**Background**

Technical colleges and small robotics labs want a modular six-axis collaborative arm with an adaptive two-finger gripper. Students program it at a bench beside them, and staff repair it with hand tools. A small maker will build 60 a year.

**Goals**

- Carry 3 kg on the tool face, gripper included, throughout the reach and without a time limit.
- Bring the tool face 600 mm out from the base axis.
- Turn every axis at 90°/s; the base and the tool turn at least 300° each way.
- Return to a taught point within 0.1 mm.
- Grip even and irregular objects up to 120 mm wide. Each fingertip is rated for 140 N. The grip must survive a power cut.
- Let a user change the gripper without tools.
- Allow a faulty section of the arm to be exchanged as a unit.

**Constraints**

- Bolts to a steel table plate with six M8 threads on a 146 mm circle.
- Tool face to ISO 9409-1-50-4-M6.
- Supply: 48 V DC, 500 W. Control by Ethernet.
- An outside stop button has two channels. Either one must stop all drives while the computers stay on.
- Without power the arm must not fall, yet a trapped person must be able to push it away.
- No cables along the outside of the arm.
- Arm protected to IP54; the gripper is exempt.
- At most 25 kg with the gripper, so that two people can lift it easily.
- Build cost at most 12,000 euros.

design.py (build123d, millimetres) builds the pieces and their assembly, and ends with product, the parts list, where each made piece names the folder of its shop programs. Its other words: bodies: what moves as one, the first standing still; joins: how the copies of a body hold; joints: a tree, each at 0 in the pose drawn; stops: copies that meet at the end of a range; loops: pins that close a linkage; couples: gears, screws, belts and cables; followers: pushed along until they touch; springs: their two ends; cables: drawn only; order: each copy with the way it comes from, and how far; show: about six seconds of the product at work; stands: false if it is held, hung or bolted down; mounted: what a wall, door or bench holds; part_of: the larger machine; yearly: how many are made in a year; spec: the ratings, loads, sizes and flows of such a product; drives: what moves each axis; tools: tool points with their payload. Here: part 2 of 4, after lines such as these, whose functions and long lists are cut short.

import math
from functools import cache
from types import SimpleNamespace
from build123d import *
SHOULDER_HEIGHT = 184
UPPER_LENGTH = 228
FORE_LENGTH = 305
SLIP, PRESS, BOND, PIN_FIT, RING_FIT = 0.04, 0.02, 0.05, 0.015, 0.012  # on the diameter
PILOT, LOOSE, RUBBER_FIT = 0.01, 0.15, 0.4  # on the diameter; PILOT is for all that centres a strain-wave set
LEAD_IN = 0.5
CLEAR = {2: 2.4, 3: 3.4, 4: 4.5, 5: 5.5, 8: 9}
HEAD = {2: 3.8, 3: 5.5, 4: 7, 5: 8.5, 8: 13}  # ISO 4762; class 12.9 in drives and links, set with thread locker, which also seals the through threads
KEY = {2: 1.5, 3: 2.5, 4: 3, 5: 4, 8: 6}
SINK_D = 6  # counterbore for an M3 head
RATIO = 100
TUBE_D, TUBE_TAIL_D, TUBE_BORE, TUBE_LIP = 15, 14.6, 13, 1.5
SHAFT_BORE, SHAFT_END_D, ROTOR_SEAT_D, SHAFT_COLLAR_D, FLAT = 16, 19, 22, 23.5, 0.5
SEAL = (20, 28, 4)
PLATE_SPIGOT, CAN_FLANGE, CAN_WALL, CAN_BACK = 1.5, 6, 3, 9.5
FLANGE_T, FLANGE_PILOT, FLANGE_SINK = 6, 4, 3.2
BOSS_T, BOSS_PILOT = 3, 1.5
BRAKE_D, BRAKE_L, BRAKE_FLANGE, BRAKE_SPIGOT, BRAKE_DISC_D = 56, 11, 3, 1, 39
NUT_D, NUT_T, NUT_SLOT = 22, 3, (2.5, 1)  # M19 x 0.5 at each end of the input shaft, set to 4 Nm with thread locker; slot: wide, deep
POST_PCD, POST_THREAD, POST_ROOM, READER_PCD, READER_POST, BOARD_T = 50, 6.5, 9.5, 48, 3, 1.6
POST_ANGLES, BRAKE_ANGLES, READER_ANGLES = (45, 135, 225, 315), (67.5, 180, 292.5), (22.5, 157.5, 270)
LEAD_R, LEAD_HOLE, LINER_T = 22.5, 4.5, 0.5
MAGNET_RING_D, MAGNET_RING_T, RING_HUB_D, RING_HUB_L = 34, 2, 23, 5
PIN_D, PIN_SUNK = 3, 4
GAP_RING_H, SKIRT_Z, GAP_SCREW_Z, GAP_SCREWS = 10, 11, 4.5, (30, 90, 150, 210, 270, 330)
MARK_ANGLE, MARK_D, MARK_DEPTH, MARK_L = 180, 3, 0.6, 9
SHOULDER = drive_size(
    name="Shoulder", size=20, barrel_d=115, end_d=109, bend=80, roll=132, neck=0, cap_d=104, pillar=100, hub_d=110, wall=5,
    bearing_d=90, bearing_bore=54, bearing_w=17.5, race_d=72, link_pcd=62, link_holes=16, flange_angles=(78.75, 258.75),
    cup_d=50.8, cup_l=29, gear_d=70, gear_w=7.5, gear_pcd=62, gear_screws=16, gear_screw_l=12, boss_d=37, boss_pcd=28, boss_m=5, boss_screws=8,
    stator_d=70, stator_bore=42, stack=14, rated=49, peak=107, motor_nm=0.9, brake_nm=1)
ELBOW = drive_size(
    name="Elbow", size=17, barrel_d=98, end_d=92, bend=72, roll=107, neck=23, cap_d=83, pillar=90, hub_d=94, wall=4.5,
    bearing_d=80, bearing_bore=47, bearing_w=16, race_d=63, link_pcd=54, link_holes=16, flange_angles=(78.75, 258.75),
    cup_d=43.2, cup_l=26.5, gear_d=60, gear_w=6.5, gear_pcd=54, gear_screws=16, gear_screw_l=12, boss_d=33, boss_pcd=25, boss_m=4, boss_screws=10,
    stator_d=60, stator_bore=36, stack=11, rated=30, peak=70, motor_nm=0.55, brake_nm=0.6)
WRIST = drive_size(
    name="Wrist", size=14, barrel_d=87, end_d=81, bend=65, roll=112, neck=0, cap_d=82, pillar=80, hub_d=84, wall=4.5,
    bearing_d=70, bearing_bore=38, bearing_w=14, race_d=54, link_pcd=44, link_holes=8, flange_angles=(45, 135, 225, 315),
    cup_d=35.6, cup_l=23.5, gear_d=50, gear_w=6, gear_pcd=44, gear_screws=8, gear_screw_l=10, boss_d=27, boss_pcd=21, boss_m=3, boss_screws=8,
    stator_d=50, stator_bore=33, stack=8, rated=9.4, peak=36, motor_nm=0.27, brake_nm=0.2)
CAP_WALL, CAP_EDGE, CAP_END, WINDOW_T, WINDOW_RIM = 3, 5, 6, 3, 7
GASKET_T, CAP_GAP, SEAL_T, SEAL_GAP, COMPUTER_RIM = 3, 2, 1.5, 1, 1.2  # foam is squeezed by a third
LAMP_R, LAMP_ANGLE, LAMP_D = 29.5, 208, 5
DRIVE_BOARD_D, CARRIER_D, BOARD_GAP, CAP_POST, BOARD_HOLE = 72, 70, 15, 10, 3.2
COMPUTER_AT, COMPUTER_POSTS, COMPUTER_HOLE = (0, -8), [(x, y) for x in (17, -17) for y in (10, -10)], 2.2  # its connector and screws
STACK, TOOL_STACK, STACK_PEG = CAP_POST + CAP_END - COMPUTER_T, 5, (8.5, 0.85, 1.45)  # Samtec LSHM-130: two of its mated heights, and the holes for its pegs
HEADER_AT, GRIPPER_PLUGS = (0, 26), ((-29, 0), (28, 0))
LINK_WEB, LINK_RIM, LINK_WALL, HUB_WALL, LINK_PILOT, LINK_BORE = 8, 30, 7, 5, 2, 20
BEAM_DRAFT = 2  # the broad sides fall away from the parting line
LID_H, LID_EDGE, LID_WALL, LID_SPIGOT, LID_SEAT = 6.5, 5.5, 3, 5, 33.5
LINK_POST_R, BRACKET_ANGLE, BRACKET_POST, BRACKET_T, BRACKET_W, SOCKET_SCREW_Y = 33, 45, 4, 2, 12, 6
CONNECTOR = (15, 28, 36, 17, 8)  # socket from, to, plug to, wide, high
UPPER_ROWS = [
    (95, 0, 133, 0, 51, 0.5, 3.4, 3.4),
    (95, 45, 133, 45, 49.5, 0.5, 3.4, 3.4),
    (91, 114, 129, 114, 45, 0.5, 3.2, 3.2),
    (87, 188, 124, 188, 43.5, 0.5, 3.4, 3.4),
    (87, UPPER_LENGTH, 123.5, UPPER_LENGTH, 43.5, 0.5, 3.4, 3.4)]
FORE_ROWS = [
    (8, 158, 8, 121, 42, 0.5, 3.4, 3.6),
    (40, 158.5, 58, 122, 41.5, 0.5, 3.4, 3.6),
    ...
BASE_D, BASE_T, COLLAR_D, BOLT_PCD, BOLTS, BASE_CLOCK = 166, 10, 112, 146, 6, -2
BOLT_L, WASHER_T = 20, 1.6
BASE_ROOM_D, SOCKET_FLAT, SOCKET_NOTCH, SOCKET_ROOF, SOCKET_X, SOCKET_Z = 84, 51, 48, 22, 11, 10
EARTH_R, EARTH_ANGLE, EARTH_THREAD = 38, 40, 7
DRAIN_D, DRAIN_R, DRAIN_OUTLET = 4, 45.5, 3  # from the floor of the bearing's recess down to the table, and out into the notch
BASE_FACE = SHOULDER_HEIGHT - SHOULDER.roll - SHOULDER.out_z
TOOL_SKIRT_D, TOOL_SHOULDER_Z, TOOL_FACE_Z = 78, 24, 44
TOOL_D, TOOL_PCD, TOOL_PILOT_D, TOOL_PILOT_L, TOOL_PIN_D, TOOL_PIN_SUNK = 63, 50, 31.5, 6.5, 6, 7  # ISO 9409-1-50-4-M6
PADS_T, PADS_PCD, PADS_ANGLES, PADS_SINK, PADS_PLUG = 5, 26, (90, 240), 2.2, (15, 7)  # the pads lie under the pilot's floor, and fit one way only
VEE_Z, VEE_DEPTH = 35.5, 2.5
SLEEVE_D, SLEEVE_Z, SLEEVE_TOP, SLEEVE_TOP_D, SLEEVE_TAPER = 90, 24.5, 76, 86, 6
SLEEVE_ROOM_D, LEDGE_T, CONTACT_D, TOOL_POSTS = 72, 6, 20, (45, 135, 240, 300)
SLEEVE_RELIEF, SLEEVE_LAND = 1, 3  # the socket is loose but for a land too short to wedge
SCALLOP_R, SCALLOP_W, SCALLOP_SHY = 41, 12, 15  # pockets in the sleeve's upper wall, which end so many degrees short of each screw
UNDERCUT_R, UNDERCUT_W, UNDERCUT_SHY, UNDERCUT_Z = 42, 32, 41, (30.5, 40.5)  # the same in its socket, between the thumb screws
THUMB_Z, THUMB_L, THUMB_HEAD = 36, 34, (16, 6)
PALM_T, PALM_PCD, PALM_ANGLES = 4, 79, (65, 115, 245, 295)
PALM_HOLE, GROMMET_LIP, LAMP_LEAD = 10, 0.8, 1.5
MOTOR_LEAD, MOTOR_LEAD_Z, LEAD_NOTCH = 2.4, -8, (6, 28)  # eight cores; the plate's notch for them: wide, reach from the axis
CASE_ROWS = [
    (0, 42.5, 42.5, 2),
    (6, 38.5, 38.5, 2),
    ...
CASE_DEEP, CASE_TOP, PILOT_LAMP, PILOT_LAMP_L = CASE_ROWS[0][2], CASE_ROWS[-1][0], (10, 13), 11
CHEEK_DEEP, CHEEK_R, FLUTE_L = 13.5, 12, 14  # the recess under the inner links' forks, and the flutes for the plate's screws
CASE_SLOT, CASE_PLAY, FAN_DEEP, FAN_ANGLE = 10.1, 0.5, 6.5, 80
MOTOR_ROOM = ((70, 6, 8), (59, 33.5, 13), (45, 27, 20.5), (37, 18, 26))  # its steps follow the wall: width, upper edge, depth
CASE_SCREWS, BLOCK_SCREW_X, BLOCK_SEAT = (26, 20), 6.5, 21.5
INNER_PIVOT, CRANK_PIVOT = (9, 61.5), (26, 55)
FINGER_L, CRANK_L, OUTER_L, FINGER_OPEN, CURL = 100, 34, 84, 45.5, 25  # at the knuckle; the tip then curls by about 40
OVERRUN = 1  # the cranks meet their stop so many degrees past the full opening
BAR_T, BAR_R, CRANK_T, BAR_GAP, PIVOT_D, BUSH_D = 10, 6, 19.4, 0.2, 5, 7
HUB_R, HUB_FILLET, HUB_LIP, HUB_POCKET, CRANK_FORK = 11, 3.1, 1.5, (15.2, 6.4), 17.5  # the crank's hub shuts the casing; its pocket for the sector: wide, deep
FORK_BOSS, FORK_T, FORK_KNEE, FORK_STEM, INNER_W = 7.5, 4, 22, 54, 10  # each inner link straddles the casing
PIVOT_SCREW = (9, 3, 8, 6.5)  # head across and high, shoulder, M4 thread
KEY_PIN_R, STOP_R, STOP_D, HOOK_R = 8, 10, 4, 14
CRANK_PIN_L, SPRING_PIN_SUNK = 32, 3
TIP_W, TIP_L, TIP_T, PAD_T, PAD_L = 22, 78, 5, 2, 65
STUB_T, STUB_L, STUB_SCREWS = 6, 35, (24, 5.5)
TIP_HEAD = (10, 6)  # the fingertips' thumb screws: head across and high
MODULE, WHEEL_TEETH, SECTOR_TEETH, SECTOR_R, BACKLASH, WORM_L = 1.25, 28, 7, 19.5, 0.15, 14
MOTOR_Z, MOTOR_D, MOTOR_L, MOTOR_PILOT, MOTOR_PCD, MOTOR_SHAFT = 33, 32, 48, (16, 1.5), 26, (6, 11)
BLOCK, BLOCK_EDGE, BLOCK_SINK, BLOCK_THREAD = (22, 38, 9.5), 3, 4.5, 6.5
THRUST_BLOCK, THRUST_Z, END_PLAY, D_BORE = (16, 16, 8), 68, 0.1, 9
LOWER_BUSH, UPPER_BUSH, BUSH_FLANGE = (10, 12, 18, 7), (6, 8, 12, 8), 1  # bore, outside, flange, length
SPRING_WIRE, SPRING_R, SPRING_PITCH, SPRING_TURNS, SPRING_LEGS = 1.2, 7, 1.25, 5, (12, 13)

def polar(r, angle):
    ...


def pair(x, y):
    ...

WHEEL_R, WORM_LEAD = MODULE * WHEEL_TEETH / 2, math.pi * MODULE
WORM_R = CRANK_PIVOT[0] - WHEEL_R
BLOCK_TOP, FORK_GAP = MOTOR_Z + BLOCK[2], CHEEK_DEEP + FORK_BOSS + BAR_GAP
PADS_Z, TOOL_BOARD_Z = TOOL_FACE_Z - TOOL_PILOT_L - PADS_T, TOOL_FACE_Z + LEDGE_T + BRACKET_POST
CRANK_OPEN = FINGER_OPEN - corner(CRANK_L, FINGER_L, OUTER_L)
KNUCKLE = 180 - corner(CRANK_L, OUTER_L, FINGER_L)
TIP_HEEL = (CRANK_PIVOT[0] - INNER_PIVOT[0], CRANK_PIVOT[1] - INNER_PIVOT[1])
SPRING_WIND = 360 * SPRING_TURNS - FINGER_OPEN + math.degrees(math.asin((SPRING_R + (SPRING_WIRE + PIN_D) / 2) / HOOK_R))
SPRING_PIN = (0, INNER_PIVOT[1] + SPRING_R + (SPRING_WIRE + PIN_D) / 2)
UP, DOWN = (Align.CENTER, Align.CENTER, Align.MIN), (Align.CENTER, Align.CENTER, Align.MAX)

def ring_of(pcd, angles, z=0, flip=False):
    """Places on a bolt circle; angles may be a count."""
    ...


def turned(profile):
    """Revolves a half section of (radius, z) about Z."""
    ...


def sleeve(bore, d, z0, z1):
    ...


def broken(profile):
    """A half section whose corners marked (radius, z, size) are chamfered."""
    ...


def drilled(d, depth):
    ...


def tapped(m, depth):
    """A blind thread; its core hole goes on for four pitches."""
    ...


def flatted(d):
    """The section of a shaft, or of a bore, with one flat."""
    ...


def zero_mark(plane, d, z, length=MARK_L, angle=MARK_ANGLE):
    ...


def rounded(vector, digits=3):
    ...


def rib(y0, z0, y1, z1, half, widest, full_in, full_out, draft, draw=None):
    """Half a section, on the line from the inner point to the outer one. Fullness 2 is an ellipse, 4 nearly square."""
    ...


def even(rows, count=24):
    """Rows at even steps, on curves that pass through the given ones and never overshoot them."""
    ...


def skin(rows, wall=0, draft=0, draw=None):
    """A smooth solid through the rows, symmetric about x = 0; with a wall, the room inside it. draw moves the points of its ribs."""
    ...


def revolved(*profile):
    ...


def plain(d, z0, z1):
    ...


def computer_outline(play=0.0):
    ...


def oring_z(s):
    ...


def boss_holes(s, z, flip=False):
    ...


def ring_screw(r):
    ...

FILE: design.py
def make_output_ring():
    with BuildPart() as ring:
        sleeve(TUBE_TAIL_D + SLIP, MAGNET_RING_D, -MAGNET_RING_T, 0)
        sleeve(TUBE_TAIL_D + SLIP, RING_HUB_D, -MAGNET_RING_T - RING_HUB_L, 0)
        with Locations(ring_screw(RING_HUB_D / 2)):
            drilled(3, RING_HUB_D / 2)
    return ring.part


def make_reader():
    """One board on three posts reads the motor's ring on its front and the output's ring on its back, where a Wiegand wire counts the turns without power."""
    with BuildPart() as reader:
        with BuildSketch():
            Circle(BRAKE_D / 2)
            Circle(NUT_D / 2 + 0.5, mode=Mode.SUBTRACT)
            with Locations((LEAD_R + 4, -2.5)):
                Rectangle(13, 13, mode=Mode.SUBTRACT)
            with Locations(*ring_of(POST_PCD + 1, POST_ANGLES)):
                Circle(POST_ROOM / 2, mode=Mode.SUBTRACT)
        extrude(amount=BOARD_T)
        with Locations(*ring_of(READER_PCD, READER_ANGLES, BOARD_T + READER_POST)):
            Cylinder(2.2, READER_POST, align=DOWN)
            drilled(COMPUTER_HOLE, BOARD_T + READER_POST)
        with Locations((-14.5, 0, BOARD_T / 2)):
            Box(5, 5, BOARD_T + 1)
        with Locations((-20.5, -2, 0)):
            Box(4, 14, 3.5, align=DOWN)
        with Locations((0, LEAD_R + 1, 0)):
            Box(11, 4.5, 4, align=DOWN)
    return reader.part


# ================================================================ standard parts
@cache
def make_screw(m, length):
    """ISO 4762."""
    with BuildPart() as screw:
        turned(broken([(0, m), (HEAD[m] / 2, m, m / 12), (HEAD[m] / 2, 0), (m / 2, 0), (m / 2, -length, 0.3), (0, -length)]))
        with BuildSketch(Plane.XY.offset(m)):
            RegularPolygon(KEY[m] / 2, 6, major_radius=False)
        extrude(amount=-0.55 * m, mode=Mode.SUBTRACT)
    return screw.part


@cache
def make_set_screw(m, length):
    """ISO 4026."""
    with BuildPart() as screw:
        turned(broken([(0, 0), (m / 2, 0), (m / 2, -length, 0.12 * m), (0, -length)]))
        with BuildSketch():
            RegularPolygon(m / 4, 6, major_radius=False)
        extrude(amount=-0.52 * m, mode=Mode.SUBTRACT)
    return screw.part


@cache
def make_dowel(d, length):
    """ISO 2338."""
    with BuildPart() as dowel:
        turned(broken([(0, 0), (d / 2, 0, 0.3), (d / 2, length, 0.3), (0, length)]))
    return dowel.part


def standoff_socket(length):
    return min(length - 0.5, 7)


@cache
def make_standoff(length):
    """M3, male and female, 5.5 across flats; it stands on z = 0."""
    with BuildPart() as standoff:
        with BuildSketch():
            RegularPolygon(5.5 / 2, 6, major_radius=False)
        extrude(amount=length)
        Cylinder(3 / 2, 6, align=DOWN)
        with Locations((0, 0, length)):
            drilled(3, standoff_socket(length))
    return standoff.part


def make_tube_liner(s):
    """Its collar is caught between the end of the cable tube and the lip of the output flange."""
    out, top = TUBE_BORE - 2 * LOOSE, s.out_z - TUBE_LIP
    with BuildPart() as liner:
        sleeve(out - 2 * LINER_T, out, s.tail_z, s.out_z)
        sleeve(out - 2 * LINER_T, TUBE_D - LOOSE, top - LINER_T, top)
    return liner.part


def make_lead_bush():
    with BuildPart() as bush:
        sleeve(LEAD_HOLE - 2 * LINER_T, LEAD_HOLE + RUBBER_FIT, 0, CAN_BACK)
    return bush.part


def make_grommet():
    """Slit, so that it goes round a lead whose plug has passed the hole."""
    thick, lip = PALM_T + 2, GROMMET_LIP
    with BuildPart() as grommet:
        sleeve(LAMP_LEAD, PALM_HOLE + RUBBER_FIT, 0, thick)
        for z in (-lip, thick):
            sleeve(LAMP_LEAD, PALM_HOLE + 2 * lip, z, z + lip)
    return grommet.part


def make_washer():
    """ISO 7089 M8."""
    with BuildPart() as washer:
        sleeve(8.4, 16, 0, WASHER_T)
    return washer.part


def make_plug(long, wide, high):
    """A keyed board socket with its latched plug."""
    with BuildPart() as plug:
        Box(long, wide, high, align=UP)
        with Locations((0, wide / 2, high * 0.4)):
            Box(3, 2.4, high * 0.55, align=UP)
    return plug.part


def make_header():
    with BuildPart() as header:
        Box(25.9, 3.4, BOARD_GAP, align=UP)
    return header.part


def computer_threads():
    return [Pos(*at) * Rot(180, 0, 0) for at in COMPUTER_POSTS]


def make_computer(stack, thick):
    """The module on its stacking connector and four threaded posts. In a cap its metal cover shows, and its rim lies on the seal."""
    with BuildPart() as computer:
        extrude(Pos(0, 0, stack) * computer_outline(), thick)
        chamfer(computer.faces().sort_by(Axis.Z)[-1].edges(), LEAD_IN)
        extrude(Pos(0, 0, stack) * computer_outline(COMPUTER_RIM), CAP_POST - SEAL_GAP - STACK)
        with Locations(COMPUTER_AT):
            Box(19.5, 5, stack, align=UP)
        with Locations(*COMPUTER_POSTS):
            Cylinder(2.2, stack, align=UP)
        with Locations(*computer_threads()):
            drilled(2, TOOL_STACK)
    return computer.part


def make_lamp(high):
    """A round lamp on its spacer."""
    r = LAMP_D / 2
    with BuildPart() as lamp:
        Cylinder(r, high, align=UP)
        fillet(lamp.edges().sort_by(Axis.Z)[-1], r - 0.5)
        Cylinder(r + 0.4, 1, align=UP)
    return lamp.part


def make_button():
    with BuildPart() as button:
        Box(6, 6, 3.6, align=UP)
        Cylinder(LAMP_D / 2 - 0.2, CAP_POST + CAP_END + 1, align=UP)
        chamfer(button.edges().sort_by(Axis.Z)[-1], LEAD_IN)
    return button.part


# ================================================================ links and base
def link_ends():
    """For each link its two ends: the drive's size, and a plane at the end of the barrel whose x points along the beam."""
    return {"upper": ((SHOULDER, Plane((0, SHOULDER.bend, 0), x_dir=(0, 0, 1), z_dir=(0, 1, 0))),
                      (ELBOW, Plane((0, ELBOW.bend, UPPER_LENGTH), x_dir=(0, 0, -1), z_dir=(0, 1, 0)))),
            "fore": ((ELBOW, Plane((0, 0, ELBOW.roll), x_dir=(0, 1, 0), z_dir=(0, 0, 1))),
                     (WRIST, Plane((0, WRIST.bend, FORE_LENGTH), x_dir=(0, 0, -1), z_dir=(0, 1, 0))))}


def hub_room_d(s):
    return s.hub_d - 2 * HUB_WALL


def seat_steps(s):
    """The recess that goes over a drive's bearing and is piloted by its output flange, from the skirt inward."""
    clear, pilot, z = s.bearing_d / 2 + 1, s.flange_d / 2, s.out_z - LINK_PILOT
    return [(clear, SKIRT_Z, LEAD_IN), (clear, z), (pilot, z, LEAD_IN), (pilot, s.out_z), (LINK_BORE / 2, s.out_z, LEAD_IN)]


def hub_profile(s):
    room, web, rim = hub_room_d(s) / 2, s.out_z + LINK_WEB, s.out_z + LINK_RIM
    return broken([*seat_steps(s), (LINK_BORE / 2, web, LEAD_IN), (room, web), (room, rim, LEAD_IN), (s.hub_d / 2, rim), (s.hub_d / 2, SKIRT_Z)])


def hub_posts(s):
    """Threads in a hub's web: two for the lid, two for the connector bracket."""
    return ring_of(2 * LINK_POST_R, (90, -90, BRACKET_ANGLE, -BRACKET_ANGLE), s.out_z + LINK_WEB)


def output_holes(s, plane):
    with Locations(*[plane.location * p for p in ring_of(s.link_pcd, s.link_angles, s.out_z + LINK_WEB)]):
        drilled(CLEAR[3], LINK_WEB)
    with Locations(plane.location * Pos(s.pin_r, 0, s.out_z + LINK_WEB)):
        drilled(PIN_D + SLIP, LINK_WEB)


def beam_room(rows, ends):
    """The cored passage in a beam, which leaves the webs of both hubs standing."""
    with BuildPart() as room:
        add(skin(rows, LINK_WALL, BEAM_DRAFT))
        for s, plane in ends:
            add(plane * plain(s.hub_d, 0, s.out_z + LINK_WEB + 2), mode=Mode.SUBTRACT)
    return room.part


def make_link(rows, ends):
    with BuildPart() as link:
        add(skin(rows, draft=BEAM_DRAFT))
        for s, plane in ends:
            add(plane * plain(s.hub_d - 4, 0, s.out_z + LINK_RIM + 1), mode=Mode.SUBTRACT)
            add(plane * plain(s.hub_d + 2, s.out_z + LINK_RIM, s.out_z + LINK_RIM + 20), mode=Mode.SUBTRACT)
            add(plane * revolved(*hub_profile(s)))
        add(beam_room(rows, ends), mode=Mode.SUBTRACT)
        for s, plane in ends:
            output_holes(s, plane)
            zero_mark(plane, s.hub_d, SKIRT_Z)
            with Locations(*[plane.location * p for p in hub_posts(s)]):
                drilled(3, LINK_WEB + LINK_PILOT)
    return link.part


def make_upper_link():
    return make_link(UPPER_ROWS, link_ends()["upper"])


def make_forearm_link():
    return make_link(FORE_ROWS, link_ends()["fore"])


def make_lid(s):
    """It squeezes a gasket on the hub's rim until its two posts stand on the web."""
    spigot, posts = hub_room_d(s) - 0.5, ((0, LINK_POST_R), (0, -LINK_POST_R))
    with BuildPart() as lid:
        Cylinder(s.hub_d / 2, LID_H, align=UP)
        fillet(lid.edges().sort_by(Axis.Z)[-1], LID_EDGE)
        Cylinder(spigot / 2, LID_SPIGOT, align=DOWN)
        chamfer(lid.edges().sort_by(Axis.Z)[0], LEAD_IN)
        with Locations((0, 0, LID_H - LID_WALL)):
            drilled(spigot - 2 * LID_WALL, LID_H + LID_SPIGOT)
        with Locations(*[(x, y, LID_H - LID_WALL) for x, y in posts]):
            Cylinder(3.2, LID_H - LID_WALL + CAP_GAP + LINK_RIM - LINK_WEB, align=DOWN)
            Cylinder(4.6, LID_H - LID_WALL, align=DOWN)
        with Locations(*[(x, y, LID_H) for x, y in posts]):
            drilled(CLEAR[3], LID_H + LINK_RIM)
            drilled(SINK_D, LID_H + CAP_GAP + LINK_RIM - LID_SEAT)
    return lid.part


def make_lid_gasket(s):
    with BuildPart() as gasket:
        with BuildSketch():
            Circle(s.hub_d / 2 - 0.3)
            Circle(hub_room_d(s) / 2 + LEAD_IN, mode=Mode.SUBTRACT)
        extrude(amount=GASKET_T)
    return gasket.part


def bracket_holes():
    x, y = polar(LINK_POST_R, BRACKET_ANGLE)
    return [(x, y), (x, -y)], [(x, SOCKET_SCREW_Y), (x, -SOCKET_SCREW_Y)]


def make_bracket():
    screws, threads = bracket_holes()
    with BuildPart() as bracket:
        with BuildSketch():
            with Locations((screws[0][0], 0)):
                SlotCenterToCenter(2 * screws[0][1], 7, rotation=90)
                RectangleRounded(BRACKET_W, CONNECTOR[3] + 4, 2)
            with Locations(*screws):
                Circle(CLEAR[3] / 2, mode=Mode.SUBTRACT)
            with Locations(*threads):
                Circle(2 / 2, mode=Mode.SUBTRACT)
        extrude(amount=BRACKET_T)
    return bracket.part


def make_connector(socket):
    start, middle, end, wide, high = CONNECTOR
    with BuildPart() as half:
        with Locations(((start + middle) / 2, 0) if socket else ((middle + end) / 2, 0, 0.5)):
            Box(*((middle - start, wide, high) if socket else (end - middle, wide - 2, high - 1)), align=UP)
        if socket:
            with Locations(*bracket_holes()[1]):
                Cylinder(CLEAR[2] / 2, high, align=UP, mode=Mode.SUBTRACT)
    return half.part


def make_spacer():
    with BuildPart() as spacer:
        sleeve(BOARD_HOLE, 6, 0, BRACKET_POST)
    return spacer.part


def make_earth_lug():
    with BuildPart() as lug:
        sleeve(BOARD_HOLE, 6, 0, 0.5)
        with Locations((0, -5.5)):
            Box(3, 6, 0.5, align=UP)
        with Locations((0, -7, 0)):
            Box(3, 4, 2.6, align=UP)
    return lug.part


def base_plane():
    return Plane((0, 0, SHOULDER_HEIGHT - SHOULDER.roll), x_dir=(0, 1, 0), z_dir=(0, 0, -1))


def base_profile():
    level = base_plane().origin.Z
    seat = [(r, level - z, *c) for r, z, *c in seat_steps(SHOULDER)]
    return broken([*seat, (LINK_BORE / 2, BASE_FACE - LINK_WEB, LEAD_IN), (BASE_ROOM_D / 2, BASE_FACE - LINK_WEB), (BASE_ROOM_D / 2, 0, LEAD_IN), (BASE_D / 2, 0, LEAD_IN),
                   (BASE_D / 2, BASE_T, 2), (COLLAR_D / 2 + 4, BASE_T), (COLLAR_D / 2, BASE_T + 4), (COLLAR_D / 2, level - SKIRT_Z, 1.5)])


def base_sockets():
    return [Pos(x, SOCKET_FLAT, SOCKET_Z) * Rot(-90, 0, 0) for x in (SOCKET_X, -SOCKET_X)]


def base_earth():
    return Pos(*polar(EARTH_R, EARTH_ANGLE), BASE_FACE - LINK_WEB) * Rot(0, 0, EARTH_ANGLE) * Rot(180, 0, 0)


def socket_notch():
    with BuildSketch() as notch:
        with Locations((0, SOCKET_FLAT + 30)):
            RectangleRounded(SOCKET_NOTCH, 60, 5.5)
    return notch.sketch


def drain_top():
    return BASE_FACE + LINK_PILOT + 0.5


def make_base():
    with BuildPart() as base:
        turned(base_profile())
        output_holes(SHOULDER, base_plane())
        zero_mark(base_plane(), COLLAR_D, SKIRT_Z)
        with Locations(*ring_of(BOLT_PCD, BOLTS, BASE_T)):
            drilled(CLEAR[8], BASE_T)
        extrude(socket_notch(), SOCKET_ROOF, mode=Mode.SUBTRACT)
        with Locations((0, DRAIN_R)):
            Cylinder(DRAIN_D / 2, drain_top(), align=UP, mode=Mode.SUBTRACT)
            Box(DRAIN_D, SOCKET_FLAT - DRAIN_R + 1, DRAIN_OUTLET, align=(Align.CENTER, Align.MIN, Align.MIN), mode=Mode.SUBTRACT)
        with Locations(*base_sockets()):
            drilled(12, 16)
        with Locations(base_earth()):
            tapped(3, EARTH_THREAD)
    return base.part


def make_base_socket():
    """An M12 panel socket."""
    with BuildPart() as socket:
        with BuildSketch():
            RegularPolygon(14 / 2, 6, major_radius=False)
        extrude(amount=3)
        Cylinder(6, 10, align=DOWN)
        Cylinder(6.5, 13, align=UP)
        with Locations((0, 0, 13)):
            drilled(10.5, 8)
    return socket.part


# ================================================================ tool coupling
def tool_flange_profile(vee=True):
    out = (TOOL_D - SLIP) / 2
    groove = [(out, VEE_Z + VEE_DEPTH), (out - VEE_DEPTH, VEE_Z), (out, VEE_Z - VEE_DEPTH)] * vee
    return broken([*seat_steps(WRIST), (LINK_BORE / 2, PADS_Z, LEAD_IN), (TOOL_PILOT_D / 2, PADS_Z), (TOOL_PILOT_D / 2, TOOL_FACE_Z, LEAD_IN),
                   (out, TOOL_FACE_Z, 1), *groove, (out, TOOL_SHOULDER_Z), (TOOL_SKIRT_D / 2, TOOL_SHOULDER_Z, LEAD_IN), (TOOL_SKIRT_D / 2, SKIRT_Z, 0.3)])


def make_tool_flange():
    with BuildPart() as flange:
        turned(tool_flange_profile())
        output_holes(WRIST, Plane.XY)
        with Locations(*ring_of(WRIST.link_pcd, WRIST.link_angles, TOOL_FACE_Z)):
            drilled(SINK_D, TOOL_FACE_Z - WRIST.out_z - LINK_WEB)
        with Locations(*ring_of(TOOL_PCD, POST_ANGLES, TOOL_FACE_Z)):
            tapped(6, 8)
        with Locations((0, TOOL_PCD / 2, TOOL_FACE_Z)):
            drilled(TOOL_PIN_D, TOOL_PIN_SUNK)
            drilled(TOOL_PIN_D - 0.2, TOOL_PIN_SUNK + 0.5)
        with Locations(*ring_of(PADS_PCD, PADS_ANGLES, PADS_Z)):
            tapped(2, 4)
        zero_mark(Plane.XY, TOOL_SKIRT_D, SKIRT_Z, angle=MARK_ANGLE + 90)
        with Locations((WRIST.pin_r, 0, WRIST.out_z + LINK_WEB + 0.5)):
            drilled(PIN_D - 0.2, 1)
    return flange.part


def coupling_sleeve_profile():
    c, out, ledge, loose, way, land = LEAD_IN, SLEEVE_D / 2, TOOL_FACE_Z + LEDGE_T, (TOOL_D + SLEEVE_RELIEF) / 2, CONTACT_D / 2 + 0.5, TOOL_FACE_Z - SLEEVE_LAND
    return broken([(loose, SLEEVE_Z, 1), (TOOL_SKIRT_D / 2, SLEEVE_Z), (out, SLEEVE_Z + SLEEVE_TAPER), (out, SLEEVE_TOP - 2 * SLEEVE_TAPER), (SLEEVE_TOP_D / 2, SLEEVE_TOP),
                   (SLEEVE_ROOM_D / 2, SLEEVE_TOP, c), (SLEEVE_ROOM_D / 2, ledge), (way, ledge, c), (way, TOOL_FACE_Z, c), (TOOL_D / 2, TOOL_FACE_Z), (TOOL_D / 2, land), (loose, land - 2)])


def thumb_places(r):
    return [Pos(side * r, 0, THUMB_Z) * Rot(0, side * 90, 0) for side in (1, -1)]


def arcs_between(angles, shy):
    """From each angle to the next, less shy at both ends."""
    return [(a + shy, b - shy) for a, b in zip(angles, (*angles[1:], angles[0] + 360))]


def sleeve_pockets():
    """The scallops and the undercuts: outer radius, width, arcs, lower and upper level."""
    return ((SCALLOP_R, SCALLOP_W, arcs_between(PALM_ANGLES, SCALLOP_SHY), TOOL_FACE_Z + LEDGE_T, SLEEVE_TOP),
            (UNDERCUT_R, UNDERCUT_W, arcs_between((0, 180), UNDERCUT_SHY), *UNDERCUT_Z))


def make_coupling_sleeve():
    with BuildPart() as coupling:
        turned(coupling_sleeve_profile())
        for r, wide, arcs, low, high in sleeve_pockets():
            with BuildSketch(Plane.XY.offset(low)):
                for start, end in arcs:
                    SlotArc(Edge.make_circle(r - wide / 2, start_angle=start, end_angle=end), wide)
            extrude(amount=high - low, mode=Mode.SUBTRACT)
        with Locations(*thumb_places(SLEEVE_D / 2 + 1)):
            drilled(6, (SLEEVE_D - TOOL_D) / 2 + 3)
        with Locations(*ring_of(POST_PCD, TOOL_POSTS, TOOL_FACE_Z + LEDGE_T)):
            drilled(3, LEDGE_T)
        with Locations((0, TOOL_PCD / 2, TOOL_FACE_Z + LEDGE_T)):
            drilled(TOOL_PIN_D - PIN_FIT, LEDGE_T)
        with Locations(*ring_of(PALM_PCD, PALM_ANGLES, SLEEVE_TOP)):
            tapped(3, 8)
    return coupling.part


def make_thumb_screw():
    """Its cone bears on the outer flank of the vee, and draws the sleeve onto the tool face."""
    d, high = THUMB_HEAD
    with BuildPart() as screw:
        turned(broken([(0, high), (d / 2, high, 0.6), (d / 2, 0, 0.6), (3, 0), (3, 2.6 - THUMB_L), (0.4, -THUMB_L), (0, -THUMB_L)]))
        with PolarLocations(d / 2 + 0.2, 20):
            Cylinder(0.6, high, align=UP, mode=Mode.SUBTRACT)
    return screw.part


def make_locating_pin():
    """Its head is relieved toward the axis, so that it only clocks the sleeve."""
    head = (TOOL_PIN_D - SLIP) / 2
    with BuildPart() as pin:
        turned(broken([(0, LEDGE_T), (TOOL_PIN_D / 2, LEDGE_T, 0.3), (TOOL_PIN_D / 2, 0), (head, 0), (head, -LEDGE_T, 1), (0, -LEDGE_T)]))
        with Locations((0, head), (0, -head)):
            Box(TOOL_PIN_D, 2, LEDGE_T, align=DOWN, mode=Mode.SUBTRACT)
    return pin.part


def make_contact_pads():
    """The tool's lead plugs into its back."""
    with BuildPart() as block:
        Cylinder((TOOL_PILOT_D - LOOSE) / 2, PADS_T, align=UP)
        chamfer(block.edges().sort_by(Axis.Z)[0], LEAD_IN)
        Cylinder(PADS_PLUG[0] / 2, PADS_PLUG[1], align=DOWN)
        with Locations(*ring_of(PADS_PCD, PADS_ANGLES, PADS_T)):
            drilled(CLEAR[2], PADS_T)
            drilled(4.2, PADS_SINK)
    return block.part


def make_contact_pins():
    """It hangs under the tool board, with its pins pressed in by half their stroke."""
    with BuildPart() as block:
        Cylinder(CONTACT_D / 2, TOOL_BOARD_Z - PADS_Z - PADS_T - 1, align=DOWN)
        chamfer(block.edges().sort_by(Axis.Z)[0], LEAD_IN)
        with GridLocations(2.54, 2.54, 6, 2):
            Cylinder(0.55, TOOL_BOARD_Z - PADS_Z - PADS_T, align=DOWN)
    return block.part


# ================================================================ gripper
def palm_profile():
    spigot, way = (SLEEVE_ROOM_D - SLIP) / 2, MOTOR_D / 2 + CASE_PLAY
    return broken([(way, 0), (SLEEVE_TOP_D / 2, 0, LEAD_IN), (SLEEVE_TOP_D / 2, -PALM_T), (spigot, -PALM_T), (spigot, -PALM_T - 2, LEAD_IN), (way, -PALM_T - 2, LEAD_IN)])


def case_screw_places():
    x, y = CASE_SCREWS
    return [(x, y), (-x, y), (x, -y), (-x, -y)]


def lead_notch():
    """The plate slides on over the motor, and this notch over the motor's lead."""
    wide, reach = LEAD_NOTCH
    with BuildSketch() as notch:
        with Locations((-reach / 2, 0)):
            SlotOverall(reach, wide)
    return notch.sketch


def make_gripper_plate():
    with BuildPart() as plate:
        turned(palm_profile())
        extrude(lead_notch(), -PALM_T - 2, mode=Mode.SUBTRACT)
        with Locations(*ring_of(PALM_PCD, PALM_ANGLES)):
            drilled(CLEAR[3], PALM_T)
        with Locations(*case_screw_places()):
            drilled(CLEAR[3], PALM_T + 2)
        with Locations(GRIPPER_PLUGS[1]):
            drilled(PALM_HOLE, PALM_T + 2)
    return plate.part


@cache
def case_skin():
    """Half the casing's body."""
    ribs = [rib(*row, 0) for row in even([(-wide, high, wide, high, deep, 0.5, full, full) for high, wide, deep, full in CASE_ROWS], 40)]
    with BuildPart() as body:
        loft([Plane.ZX * Face(Wire([edge, Edge.make_line(edge @ 1, edge @ 0)])) for edge in ribs])
    return body.part


def case_flutes():
    """Across and deep, the axes of the two screws of the plate that stand in one half's foot."""
    return [polar(PALM_PCD / 2, angle) for angle in PALM_ANGLES[:2]]


def cheek_outline():
    with BuildSketch() as outline:
        with Locations((0, INNER_PIVOT[1])):
            SlotCenterToCenter(2 * INNER_PIVOT[0], 2 * CHEEK_R)
    return outline.sketch


def upright_pocket(wide, low, high, r=3.1):
    with BuildSketch() as pocket:
        with Locations((0, (low + high) / 2)):
            RectangleRounded(wide, high - low, r)
    return pocket.sketch


def sector_room():
    """The fan in which the right sector swings."""
    with BuildSketch() as fan:
        Circle(SECTOR_R + CASE_PLAY)
        Polygon((0, 0), *[polar(2 * SECTOR_R, 180 + k * FAN_ANGLE) for k in (-1, 0, 1)], align=None, mode=Mode.INTERSECT)
        fillet(fan.vertices(), 2.6)
    return Pos(*CRANK_PIVOT) * fan.sketch


def crank_slot():
    """The way out for the right crank. It closes round the hub, which shuts the gears in, and the crank's open stop is a land on its lower side."""
    r, low, high = HUB_R + 2 * BAR_GAP, CRANK_OPEN - OVERRUN, CRANK_OPEN + 90 - FINGER_OPEN + OVERRUN
    on = lambda angle, x, y: tuple(Vector(x, y).rotate(Axis.Z, angle))[:2]
    with BuildSketch() as slot:
        Circle(r)
        Polygon(on(low, 0, -BAR_R), on(low, 24, -BAR_R), on(high, 24, BAR_R + CASE_PLAY), on(high, 0, BAR_R + CASE_PLAY), align=None)
        fillet(slot.vertices().filter_by(lambda v: abs(math.hypot(v.X, v.Y) - r) < 0.01 and abs(v.Y) > 1), HUB_FILLET)
    return Pos(*CRANK_PIVOT) * slot.sketch

def motor_room():
    """Name, outline and depth of its steps."""
    return [(f"motor room, step {k + 1}", upright_pocket(wide, -7, high, 6.2), depth) for k, (wide, high, depth) in enumerate(MOTOR_ROOM)]


def case_pockets():
    """Name, outline and depth of all else that is cut into a parting face."""
    both = lambda name, outline, depth: [(f"right {name}", outline, depth), (f"left {name}", mirror(outline, Plane.YZ), depth)]
    return [("guide of the gear block", upright_pocket(BLOCK[0] + SLIP, MOTOR_Z / 2, BLOCK_TOP), BLOCK[1] / 2),
            ("worm room", upright_pocket(2 * (INNER_PIVOT[0] + 3), BLOCK_TOP - 1.5, THRUST_Z - 3), WORM_R + MODULE + CASE_PLAY),
            *both("crank slot", crank_slot(), CASE_SLOT), *both("sector room", sector_room(), FAN_DEEP),
            ("way for the worm's neck", upright_pocket(THRUST_BLOCK[0] + 6, THRUST_Z - 8, THRUST_Z + 3, 2.6), FAN_DEEP),
            ("seat of the thrust block", upright_pocket(THRUST_BLOCK[0] + SLIP, THRUST_Z - SLIP, THRUST_Z + THRUST_BLOCK[2], 2.6), THRUST_BLOCK[1] / 2)]


def block_screws():
    return pair(BLOCK_SCREW_X, MOTOR_Z + BLOCK[2] / 2)


def case_threads():
    return [Pos(x, 0, y) * Rot(90, 0, 0) for x, y in case_screw_places()[:2]]


def case_pin_fit(front):
    """The cranks' pins are fast in the rear half; the front half slides onto them."""
    return SLIP if front else -PIN_FIT


def pivot_seat():
    """How deep the shoulder of an inner link's screw stands in its boss."""
    return PIVOT_SCREW[2] - FORK_T - 2 * BAR_GAP


def make_casing(front):
    """One half, lying on its parting face z = 0, with y up the gripper."""
    body, cheek, pockets = case_skin(), cheek_outline(), motor_room() + case_pockets()
    with BuildPart() as casing:
        add(body)
        with BuildSketch(Plane.XZ.offset(1)):
            with Locations(*[(x, z + SINK_D) for x, z in case_flutes()]):
                SlotCenterToCenter(2 * SINK_D, SINK_D, rotation=90)
        extrude(amount=-FLUTE_L - 1, mode=Mode.SUBTRACT)
        extrude(Pos(0, 0, CHEEK_DEEP) * cheek, FORK_BOSS, mode=Mode.SUBTRACT)
        with Locations(*[(*at, CHEEK_DEEP + FORK_BOSS) for at in pair(*INNER_PIVOT)]):
            Cylinder(BAR_R, FORK_BOSS, align=DOWN)
            drilled(PIVOT_D + PRESS, pivot_seat())
            drilled(4, CHEEK_DEEP)
        for _, outline, depth in pockets:
            extrude(outline, depth, dir=(0, 0, 1), mode=Mode.SUBTRACT)
        with Locations((*SPRING_PIN, CHEEK_DEEP)):
            drilled(PIN_D - PIN_FIT, SPRING_PIN_SUNK)
            drilled(PIN_D - 0.2, SPRING_PIN_SUNK + 0.5)
        with Locations(Plane.XY.offset(CASE_DEEP)):
            with Locations(*pair(*CRANK_PIVOT)):
                drilled(PIVOT_D + case_pin_fit(front), CASE_DEEP)
            with Locations(*block_screws()):
                drilled(CLEAR[3], CASE_DEEP)
                drilled(SINK_D, CASE_DEEP - BLOCK_SEAT)
            if front:
                with Locations(PILOT_LAMP):
                    drilled(LAMP_D + 0.1, CASE_DEEP)
        with Locations(*case_threads()):
            tapped(3, 8)
    return casing.part


def make_front_casing():
    return make_casing(True)


def make_rear_casing():
    return make_casing(False)


def block_threads():
    return [Pos(x, side * BLOCK[1] / 2, z - MOTOR_Z) * Rot(-side * 90, 0, 0) for x, z in block_screws() for side in (1, -1)]


def motor_screws(z=0):
    return ring_of(MOTOR_PCD, (90, 270), z)


def block_outline():
    with BuildSketch() as outline:
        RectangleRounded(*BLOCK[:2], 1)
    return outline.sketch


def make_gear_block():
    """It carries the motor on its underside and the worm's lower bush on top."""
    wide, long, high = BLOCK
    with BuildPart() as block:
        extrude(block_outline(), high)
        with BuildSketch(Plane.XZ):
            with Locations(*pair(wide / 2, high)):
                RegularPolygon(BLOCK_EDGE, 4)
        extrude(amount=long, both=True, mode=Mode.SUBTRACT)
        Cylinder((MOTOR_PILOT[0] + SLIP) / 2, MOTOR_PILOT[1] + CASE_PLAY, align=UP, mode=Mode.SUBTRACT)
        Cylinder(LOWER_BUSH[1] / 2, high, align=UP, mode=Mode.SUBTRACT)
        with Locations(*motor_screws(high)):
            drilled(CLEAR[3], high)
            drilled(SINK_D, BLOCK_SINK)
        with Locations(*block_threads()):
            tapped(3, BLOCK_THREAD)
    return block.part


def thrust_outline():
    with BuildSketch() as outline:
        RectangleRounded(THRUST_BLOCK[0], THRUST_BLOCK[2], 2.8)
    return outline.sketch


def make_thrust_block():
    """Shut in between the halves of the casing, it takes the worm's thrust when the fingers grip. Its y runs up the gripper."""
    with BuildPart() as block:
        extrude(thrust_outline(), THRUST_BLOCK[1])
        with Locations((0, 0, THRUST_BLOCK[1] / 2)):
            Cylinder(UPPER_BUSH[1] / 2, THRUST_BLOCK[2], rotation=(90, 0, 0), mode=Mode.SUBTRACT)
    return block.part


def make_flanged_bush(bore, d, flange, length):
    with BuildPart() as bush:
        sleeve(bore, d + PRESS, BUSH_FLANGE - length, 0)
        sleeve(bore, flange, 0, BUSH_FLANGE)
    return bush.part


def worm_levels():
    """Counted from the middle of the thread: lower end, lower and upper shoulder, upper end."""
    low, high = BLOCK_TOP + BUSH_FLANGE - CRANK_PIVOT[1], THRUST_Z - BUSH_FLANGE - END_PLAY - CRANK_PIVOT[1]
    return low - LOWER_BUSH[3] - 1, low, high, high + UPPER_BUSH[3]


def worm_profile(stock=0.0):
    """With stock: as turned, before the journals are ground."""
    (foot, low, high, head), out, neck = worm_levels(), WORM_R + MODULE, UPPER_BUSH[2] / 2
    lower, upper = ((bush[0] - SLIP) / 2 + stock for bush in (LOWER_BUSH, UPPER_BUSH))
    return broken([(0, foot), (lower, foot, LEAD_IN + stock), (lower, low), (neck + 0.5, low), (neck + 0.5, -WORM_L / 2), (out, -WORM_L / 2, 1), (out, WORM_L / 2, 1), (neck, WORM_L / 2),
                   (neck, high), (upper, high), (upper, head, LEAD_IN + stock), (0, head)])


def worm_groove():
    """Root radius and the width of the groove's floor."""
    return WORM_R - 1.25 * MODULE, round(WORM_LEAD / 2 - 2.5 * MODULE * math.tan(math.radians(20)) + BACKLASH, 2)


def make_worm():
    """One right-handed start of 4.2 degrees, between both sectors. The motor's flatted shaft slips into its foot."""
    (root, floor), foot = worm_groove(), worm_levels()[0]
    top, wide = root + 2.6 * MODULE, floor / 2 + 2.6 * MODULE * math.tan(math.radians(20))
    with BuildSketch(Plane.XZ) as section:
        Polygon((root, -floor / 2), (top, -wide), (top, wide), (root, floor / 2), align=None)
    groove = sweep(section.sketch, Helix(WORM_LEAD, WORM_LEAD, root), is_frenet=True)
    with BuildPart() as worm:
        turned(worm_profile())
        for turn in range(-3, 3):
            add(Pos(0, 0, turn * WORM_LEAD) * groove, mode=Mode.SUBTRACT)
        extrude(Pos(0, 0, foot) * flatted(MOTOR_SHAFT[0] + BOND), D_BORE, mode=Mode.SUBTRACT)
        with Locations(Pos(0, 0, foot) * Rot(180, 0, 0)):
            drilled(MOTOR_SHAFT[0] - 2 * FLAT, D_BORE + 2)
    return worm.part


def gap_flank(z, side):
    """One flank of a sector's gap in the plane z, as the worm's thread rolls it out; the gap faces -x, where the worm lies."""
    deepest, slope, points = math.sqrt((WORM_R + 1.25 * MODULE) ** 2 - z * z), math.tan(math.radians(20)), []
    for k in range(7):
        u = deepest + (CRANK_PIVOT[0] - SECTOR_R - 0.5 - deepest) * k / 6
        r = math.hypot(u, z)
        v = side * (WORM_LEAD / 4 - (r - WORM_R) * slope) - WORM_LEAD * math.atan2(z, u) / math.tau
        contact = (WORM_R - u) / (WORM_LEAD * z / r / r / math.tau - side * slope * u / r)
        points.append(Vector(u - CRANK_PIVOT[0], contact, z).rotate(Axis.Z, math.degrees((contact - v) / WHEEL_R)))
    return points


def gap_section(z):
    one, other = gap_flank(z, 1), gap_flank(z, -1)
    root = CRANK_PIVOT[0] - math.sqrt((WORM_R + 1.25 * MODULE) ** 2 - z * z) - 0.15
    floor = (one[0] + other[0] - Vector(0, 0, 2 * z)).normalized() * root + Vector(0, 0, z)
    return Face(Wire([Edge.make_spline(one[::-1]), Edge.make_three_point_arc(one[0], floor, other[0]), Edge.make_spline(other), Edge.make_line(other[-1], one[-1])]))


def gap_angles(side):
    """How far each gap is turned from the worm while the finger is open. A single start meets the left sector half a tooth further on than the right."""
    return [(k + (0.5 if side > 0 else 1) - SECTOR_TEETH + 1) * 360 / WHEEL_TEETH for k in range(SECTOR_TEETH + 1)]


def sector_outline(side):
    """What stays of the wheel: the hub, and the toothed arc, whose web takes the crank's key pin."""
    start, *_, end = (180 + angle for angle in gap_angles(side))
    with BuildSketch() as outline:
        Circle(BAR_R)
        Polygon((0, 0), *[polar(SECTOR_R + 2, start + (end - start) * k / 3) for k in range(4)], align=None)
        fillet(outline.vertices().filter_by(lambda v: abs(math.hypot(v.X, v.Y) - BAR_R) < 0.01 and abs(v.Y) > 0.01), 2.1)
    return outline.sketch


def make_sector(side):
    """A throated wheel, which wraps the worm and bears on it along lines. Its gaps are milled one by one instead of hobbed"""
    with BuildPart() as gap:
        loft([gap_section((BAR_T / 2 + 0.5) * k / 2) for k in range(-2, 3)])
    with BuildPart() as sector:
        Cylinder(SECTOR_R, BAR_T)
        with Locations(*[Rot(0, 0, angle) for angle in gap_angles(side)]):
            add(gap.part, mode=Mode.SUBTRACT)
        Torus(CRANK_PIVOT[0], WORM_R - MODULE, mode=Mode.SUBTRACT)
        extrude(sector_outline(side), BAR_T, both=True, mode=Mode.INTERSECT)
        Cylinder(BUSH_D / 2, BAR_T, mode=Mode.SUBTRACT)
        with Locations(polar(-KEY_PIN_R, CRANK_OPEN)):
            Cylinder((PIN_D - PIN_FIT) / 2, BAR_T, mode=Mode.SUBTRACT)
    return sector.part


def make_gear_motor():
    """A flat brushless motor, 17 long, behind a two-stage planetary head."""
    with BuildPart() as motor:
        turned(broken([(0, MOTOR_PILOT[1]), (MOTOR_PILOT[0] / 2, MOTOR_PILOT[1], 0.3), (MOTOR_PILOT[0] / 2, 0), (MOTOR_D / 2, 0, 0.3), (MOTOR_D / 2, -MOTOR_L, 1), (0, -MOTOR_L)]))
        with Locations((0, 0, MOTOR_PILOT[1])):
            drilled(MOTOR_SHAFT[0] + BOND, 10)
        with Locations(*motor_screws()):
            drilled(3, 6)
    return motor.part


def make_motor_shaft():
    d, length = MOTOR_SHAFT
    with BuildPart() as shaft:
        with Locations((0, 0, MOTOR_PILOT[1] + 0.5)):
            Cylinder(d / 2, 10, align=DOWN)
        extrude(flatted(d), length)
    return shaft.part


def bar_outline(length, waist):
    """A bar from the origin along x, with an eye at each end."""
    with BuildSketch() as outline:
        with Locations((0, 0), (length, 0)):
            Circle(BAR_R)
        Rectangle(length, waist, align=(Align.MIN, Align.CENTER))
        fillet(outline.vertices().filter_by(lambda v: abs(abs(v.Y) - waist / 2) < 0.01), 12)
    return outline.sketch


def crank_holes():
    return [(0, 0, BUSH_D), (-KEY_PIN_R, 0, PIN_D - PIN_FIT), (CRANK_L - STOP_R, 0, STOP_D - PIN_FIT), (CRANK_L, 0, PIVOT_D - PIN_FIT)]


def crank_outline():
    with BuildSketch() as outline:
        with Locations((CRANK_L / 2, 0)):
            SlotCenterToCenter(CRANK_L, 2 * BAR_R)
        Circle(HUB_R)
        fillet(outline.vertices().filter_by(lambda v: 0 < v.X < HUB_R), HUB_FILLET)
    return outline.sketch


def make_bar(outline, holes, thick):
    with BuildPart() as bar:
        extrude(outline, thick)
        for x, y, d in holes:
            with Locations((x, y, thick)):
                drilled(d, thick)
    return bar.part


def hub_pocket():
    """Seen along the crank."""
    with BuildSketch() as pocket:
        RectangleRounded(HUB_POCKET[0], BAR_T + 2 * BAR_GAP, 2.1)
    return pocket.sketch


def make_crank():
    """Forked at both ends, for the sector and for the outer link. Between the forks the hub's rim is whole, and hides the sector."""
    bar, pocket, gap = make_bar(crank_outline(), crank_holes(), CRANK_T), hub_pocket(), BAR_T + 2 * BAR_GAP
    with BuildPart() as crank:
        add(bar)
        for x, side in ((-HUB_LIP, Align.MAX), (CRANK_FORK, Align.MIN)):
            with Locations((x, 0, CRANK_T / 2)):
                Box(CRANK_L, 2 * HUB_R + 2, gap, align=(side, Align.CENTER, Align.CENTER), mode=Mode.SUBTRACT)
        extrude(Pos(HUB_POCKET[1], 0, CRANK_T / 2) * (Plane.YZ * pocket), -HUB_R, mode=Mode.SUBTRACT)
    return crank.part


def fork_outline():
    """An inner link, seen from the finger's gripping side: x along it, y across the casing."""
    end, out = INNER_W / 2, FORK_GAP + FORK_T
    half = [(FORK_KNEE, FORK_GAP), (-end, FORK_GAP), (-end, out), (FORK_KNEE + 3, out), (FORK_STEM, BAR_T / 2), (FINGER_L + end, BAR_T / 2)]
    with BuildSketch() as outline:
        Polygon((FORK_STEM - 2, 0), *half, *[(x, -y) for x, y in reversed(half)], align=None)
        fillet(outline.vertices().filter_by(lambda v: 0 < v.X < FINGER_L), 6.5)
    return outline.sketch


def fork_holes():
    """Place, diameter and depth."""
    out, side = FORK_GAP + FORK_T, lambda x, y: Pos(x, y, INNER_W / 2) * Rot(-90, 0, 0)
    return [(side(0, out), BUSH_D, 2 * out), (side(FINGER_L, BAR_T / 2), BUSH_D, BAR_T), (side(HOOK_R, out), PIN_D - PIN_FIT, FORK_T)]


def make_inner_link():
    with BuildPart() as link:
        extrude(fork_outline(), INNER_W, dir=(0, 0, 1))
        with BuildSketch(Plane.XZ):
            with Locations((FINGER_L / 2, INNER_W / 2)):
                SlotCenterToCenter(FINGER_L, INNER_W)
        extrude(amount=FORK_GAP + FORK_T, both=True, mode=Mode.INTERSECT)
        for place, d, depth in fork_holes():
            with Locations(place):
                drilled(d, depth)
    return link.part


def make_pivot_screw():
    d, high, shoulder, threaded = PIVOT_SCREW
    with BuildPart() as screw:
        turned(broken([(0, high), (d / 2, high, 0.4), (d / 2, 0), (PIVOT_D / 2, 0), (PIVOT_D / 2, -shoulder), (2, -shoulder), (2, -shoulder - threaded, 0.3), (0, -shoulder - threaded)]))
        with BuildSketch(Plane.XY.offset(high)):
            RegularPolygon(KEY[3] / 2, 6, major_radius=False)
        extrude(amount=1 - high, mode=Mode.SUBTRACT)
    return screw.part


def stop_slot():
    """The crank's stop pin lies at one end of it while the pads are parallel, and at the other when the tip has curled."""
    play = math.degrees(0.05 / STOP_R)
    with BuildSketch() as slot:
        SlotArc(CenterArc((0, 0), STOP_R, 180 - KNUCKLE + play, CURL), STOP_D + 0.2)
    return slot.sketch


def outer_link_outline():
    with BuildSketch() as outline:
        add(bar_outline(OUTER_L, 9))
        with Locations(polar(STOP_R / 2, 180 - KNUCKLE + CURL / 2)):
            SlotCenterToCenter(STOP_R, 2 * BAR_R, rotation=180 - KNUCKLE + CURL / 2)
        fillet(outline.vertices().filter_by(lambda v: 4 < v.Y < 8 and 3 < v.X < 7), 4.1)
    return outline.sketch


def outer_link_holes():
    return [(0, 0, BUSH_D), (OUTER_L, 0, BUSH_D)]


def make_outer_link():
    with BuildPart() as link:
        add(make_bar(outer_link_outline(), outer_link_holes(), BAR_T))
        extrude(stop_slot(), BAR_T, mode=Mode.SUBTRACT)
    return link.part


def distal_link_outline():
    """Its origin is the inner link's pin; the fingertip lies in the step on its -x side."""
    face, (x, y), ledge = PAD_T - INNER_PIVOT[0], TIP_HEEL, TIP_L - PAD_L - 3
    seat, back = face + TIP_T, face + TIP_T + STUB_T
    with BuildSketch() as outline:
        Polygon((face, -5), (x + 2, y - 7.5), (x + 8, y + 2.5), (back, ledge + 5), (back, STUB_L), (seat, STUB_L), (seat, ledge), (face, ledge), align=None)
        fillet(outline.vertices().filter_by(lambda v: v.Y < 0 or v.Y == ledge + 5), 4.5)
        fillet(outline.vertices().filter_by(lambda v: abs(v.X - seat) + abs(v.Y - ledge) < 0.01), 3)
    return outline.sketch


def distal_link_holes():
    return [(0, 0, PIVOT_D - PIN_FIT), (*TIP_HEEL, PIVOT_D - PIN_FIT)]


def stub_screws():
    return [Pos(PAD_T - INNER_PIVOT[0] + TIP_T + STUB_T, STUB_SCREWS[0], TIP_W / 2 + side * STUB_SCREWS[1]) * Rot(0, 90, 0) for side in (1, -1)]


def make_distal_link():
    with BuildPart() as link:
        add(make_bar(distal_link_outline(), distal_link_holes(), TIP_W))
        with Locations((0, BAR_R + 1, TIP_W / 2)):
            Box(60, 30, BAR_T + 2 * BAR_GAP, align=(Align.CENTER, Align.MAX, Align.CENTER), mode=Mode.SUBTRACT)
        with Locations(*stub_screws()):
            drilled(CLEAR[3], STUB_T)
    return link.part


def fingertip_outline():
    with BuildSketch() as outline:
        RectangleRounded(TIP_W, PAD_L, 3)
    return outline.sketch


def fingertip_holes():
    return [(side * STUB_SCREWS[1], STUB_SCREWS[0] - TIP_L + PAD_L / 2, 3) for side in (1, -1)]


def make_fingertip():
    return make_bar(fingertip_outline(), fingertip_holes(), TIP_T)


def make_tip_screw(length):
    """M3, knurled, so that a fingertip comes off without a key."""
    d, high = TIP_HEAD
    with BuildPart() as screw:
        turned(broken([(0, high), (d / 2, high, 0.5), (d / 2, 0, 0.5), (3 / 2, 0), (3 / 2, -length, 0.3), (0, -length)]))
        with PolarLocations(d / 2 + 0.2, 16):
            Cylinder(0.5, high, align=UP, mode=Mode.SUBTRACT)
    return screw.part


def make_pad():
    with BuildPart() as pad:
        extrude(fingertip_outline(), PAD_T)
    return pad.part


def make_bush(length):
    with BuildPart() as bush:
        sleeve(PIVOT_D + SLIP, BUSH_D + PRESS, -length / 2, length / 2)
    return bush.part


def spring_path():
    """The fixed leg comes in along x, and the coil winds up from z = 0."""
    coil = Rot(0, 0, -90) * Edge.make_helix(SPRING_PITCH, SPRING_PITCH * SPRING_WIND / 360, SPRING_R)
    start, end = coil @ 0 - Vector(SPRING_LEGS[0], 0), coil @ 1 + Vector(*polar(SPRING_LEGS[1], SPRING_WIND))
    return Wire([Edge.make_line(start, coil @ 0), coil, Edge.make_line(coil @ 1, end)])


def make_finger_spring():
    path = spring_path()
    with BuildPart() as spring:
        for edge in path.edges():
            with BuildSketch(Plane(edge @ 0, z_dir=((edge % 0).X, (edge % 0).Y, 0))):
                Circle(SPRING_WIRE / 2)
            sweep(path=edge, is_frenet=True)
    return spring.part


# ================================================================ where each copy stands, what holds it, and when it goes in
where, bodies, joins, joints, couples, drives, cables = {}, {"base": []}, [], [], [], [], []
X, Y, Z = (1, 0, 0), (0, 1, 0), (0, 0, 1)
BACK, LOW = (0, -1, 0), (0, 0, -1)
FLIP = Rot(180, 0, 0)
POWER, DATA, EARTH, CABLE_X = (4.5, "black rubber"), (4, "blue plastic"), (1.5, "green plastic"), 2.5


def point(frame, *at):
    return rounded((frame * Pos(*at)).position)


def way(frame, direction):
    return rounded((frame * Pos(*direction)).position - frame.position, 6)


def put(name, body, frame, *places):
    """Stands copies of a piece in a frame, and gives their names."""
    have = where.setdefault(name, [])
    names = [f"{name}-{len(have) + k + 1}" for k in range(len(places) or 1)]
    have += [frame * p for p in places] or [frame]
    bodies.setdefault(body, []).extend(names)
    return names


def screws(m, length, body, frame, places, kind="Screw"):
    return put(f"{kind} M{m}x{length}", body, frame, *places)


def step(copies, frame, direction, travel):
    return {"put": copies, "from": way(frame, direction), "travel": travel}


def group(name, first, *steps):
    return {"group": name, "steps": [{"put": first}, *steps]}


def join(kind, copies, *others):
    joins.extend([copy, other[0], kind] for copy in copies for other in others)


def hinge(name, on, moves, frame, axis=Z, **more):
    joints.append({"name": name, "type": "hinge", "on": on, "moves": moves, "at": rounded(frame.position), "axis": way(frame, axis), **more})


def along(body, frame, *stations):
    """Points of a cable, each with its direction."""
    return [[body, point(frame, *at), way(frame, Vector(direction).normalized())] for at, direction in stations]


def cable(kind, *runs):
    cables.append({"d": kind[0], "finish": kind[1], "through": [station for run in runs for station in run]})


def bearing(name, fixed, turning, frame, z):
    return put(f"{name} outer ring", fixed, frame, Pos(0, 0, z)), put(f"{name} inner ring", turning, frame, Pos(0, 0, z))


def fit_drive(s, axis, fixed, f, driven, o, pillars):
    """One drive cartridge: f is its frame in the housing, o that of the link on its output. The round flexspline enters the ring gear first; the motor
    follows with the wave generator, turning slowly. Both lock nuts are tightened before that, against a holder on the generator's hub.
    Only stator and rotor are bonded: set screw, nuts and screws free all that wears."""
    n, spins, back = s.size, f"{axis} rotor", f * Pos(0, 0, s.back_z)
    can, stator, plate, shield = (put(f"{name} {n}", fixed, f) for name in ("Motor housing", "Stator", "Front plate", "Bearing shield"))
    shaft, rotor, wave = (put(f"{name} {n}", spins, f) for name in ("Input shaft", "Rotor", "Wave generator"))
    gear, outer = (put(f"{name} {n}", fixed, f) for name in ("Ring gear", "Outer race"))
    inner, flange, tube, cup = (put(f"{name} {n}", driven, o) for name in ("Inner race", "Output flange", "Cable tube", "Flexspline"))
    front = bearing("Input bearing", fixed, spins, f, s.nose_z)
    rear = bearing("Input bearing", fixed, spins, f, s.rear_z)
    steady = bearing("Tube bearing", spins, driven, f, s.steady_z)
    spring = put("Wave spring", fixed, f, Pos(0, 0, s.spring_z))
    seal = put("Shaft seal", fixed, f, Pos(0, 0, s.gear_z - 1 - SEAL[2]))
    oring = put(f"O-ring {n}", driven, o, Pos(0, 0, oring_z(s)))
    liner, bush = put(f"Tube liner {n}", driven, o), put("Lead bush", fixed, back, Pos(LEAD_R, 0))
    pin = put("Dowel 3x8", driven, o, Pos(s.pin_r, 0, s.out_z - PIN_SUNK))
    hold = WRIST.size if axis == AXES[0] else n  # all brakes share one body, and the base takes the weakest
    brake = put(f"Brake {hold}", fixed, back) + put(f"Brake hub {hold}", spins, back) + put(f"Brake disc {hold}", spins, back)
    motor_ring = put("Motor encoder ring", spins, f, Pos(0, 0, s.rear_nut_z))
    front_nut, rear_nut = put("Lock nut", spins, f, Pos(0, 0, s.front_nut_z)), put("Lock nut", spins, f, Pos(0, 0, s.rear_nut_z) * FLIP)
    reader, output_ring = put("Encoder reader", fixed, f, Pos(0, 0, s.reader_z)), put("Output encoder ring", driven, o, Pos(0, 0, s.ring_z))
    lock = o * Pos(0, 0, s.ring_z) * ring_screw(TUBE_TAIL_D / 2 + 4)
    posts = [step(put(f"Standoff {s.pillar}", fixed, back, *ring_of(POST_PCD, POST_ANGLES, flip=True)), f, LOW, 35)] if pillars else []
    for kind, copies, seat in (("glue", stator, can), ("glue", rotor, shaft), ("press", tube + pin, flange), ("press", seal, shield), ("press", rear[0] + bush, can),
                               ("press", front[1] + rear[1] + wave, shaft), ("press", steady[0], wave)):
        join(kind, copies, seat)
    join("press", steady[1], tube)  # a push fit, which slides when the motor is drawn off
    hinge(spins, fixed, spins, f)
    couples.append({"follows": spins, "drive": axis, "ratio": -RATIO, "between": wave + cup, "unit": True})
    drives.append({"joint": axis, "by": stator + rotor, "rated": s.rated, "peak": s.peak, "speed": 90, "brake": True})
    return [
        group(f"{axis} shaft", shaft, step(rotor, f, LOW, 50), step(front[0] + front[1], f, Z, 25)), group(f"{axis} shield", shield, step(seal, f, LOW, 20)),
        group(f"{axis} motor", can, step(bush, f, LOW, 15), step(stator, f, Z, 30), step([f"@{axis} shaft"], f, Z, 55), step(spring, f, Z, 25),
              step([f"@{axis} shield"], f, Z, 25), step(rear[0] + rear[1], f, LOW, 30), step(brake, f, LOW, 30),
              step(screws(3, 8, fixed, back, ring_of(POST_PCD, BRAKE_ANGLES, -BRAKE_FLANGE, flip=True)), f, LOW, 35), step(motor_ring, f, LOW, 15),
              step(wave, f, Z, 20), step(rear_nut, f, LOW, 15), step(front_nut, f, Z, 15), step(steady[0] + steady[1], f, Z, 15)),
        group(f"{axis} plate", plate, step(gear, f, Z, 20), step(screws(3, s.gear_screw_l, fixed, f, ring_of(s.gear_pcd, s.gear_screws, s.gear_z + s.gear_w)), f, Z, 25)),
        group(f"{axis} tube", tube, step(liner, f, Z, 110)),
        group(f"{axis} flange", flange, step(oring, f, LOW, 10), step([f"@{axis} tube"], f, LOW, 15), step(pin, f, Z, 10)),
        group(f"{axis} drive", outer + inner, step([f"@{axis} flange"], f, Z, 110), step(screws(3, 10, driven, o, ring_of(s.link_pcd, s.flange_angles, s.out_z - FLANGE_SINK)), f, Z, 15),
              step(cup, f, LOW, 100), step(screws(s.boss_m, 12, driven, o, boss_holes(s, s.boss_z - BOSS_T, flip=True)), f, LOW, 105),
              step([f"@{axis} plate"], f, LOW, 85), step([f"@{axis} motor"], f, LOW, 80), step(screws(3, 35, fixed, f, ring_of(s.mount_pcd, POST_ANGLES, s.head_z)), f, Z, 55),
              step(reader, f, LOW, 15), step(screws(2, 10, fixed, f, ring_of(READER_PCD, READER_ANGLES, s.reader_z, flip=True)), f, LOW, 20),
              step(output_ring, f, LOW, 10), step(put("Set screw M3x4", driven, lock), lock, Z, 30), *posts)]


def fit_computer(name, body, top):
    """Plugged into the board whose upper face is top, and screwed from beneath."""
    return [step(put(name, body, top), top, Z, 15), step(screws(2, 6, body, top * Pos(0, 0, -BOARD_T), computer_threads()), top, LOW, 15)]
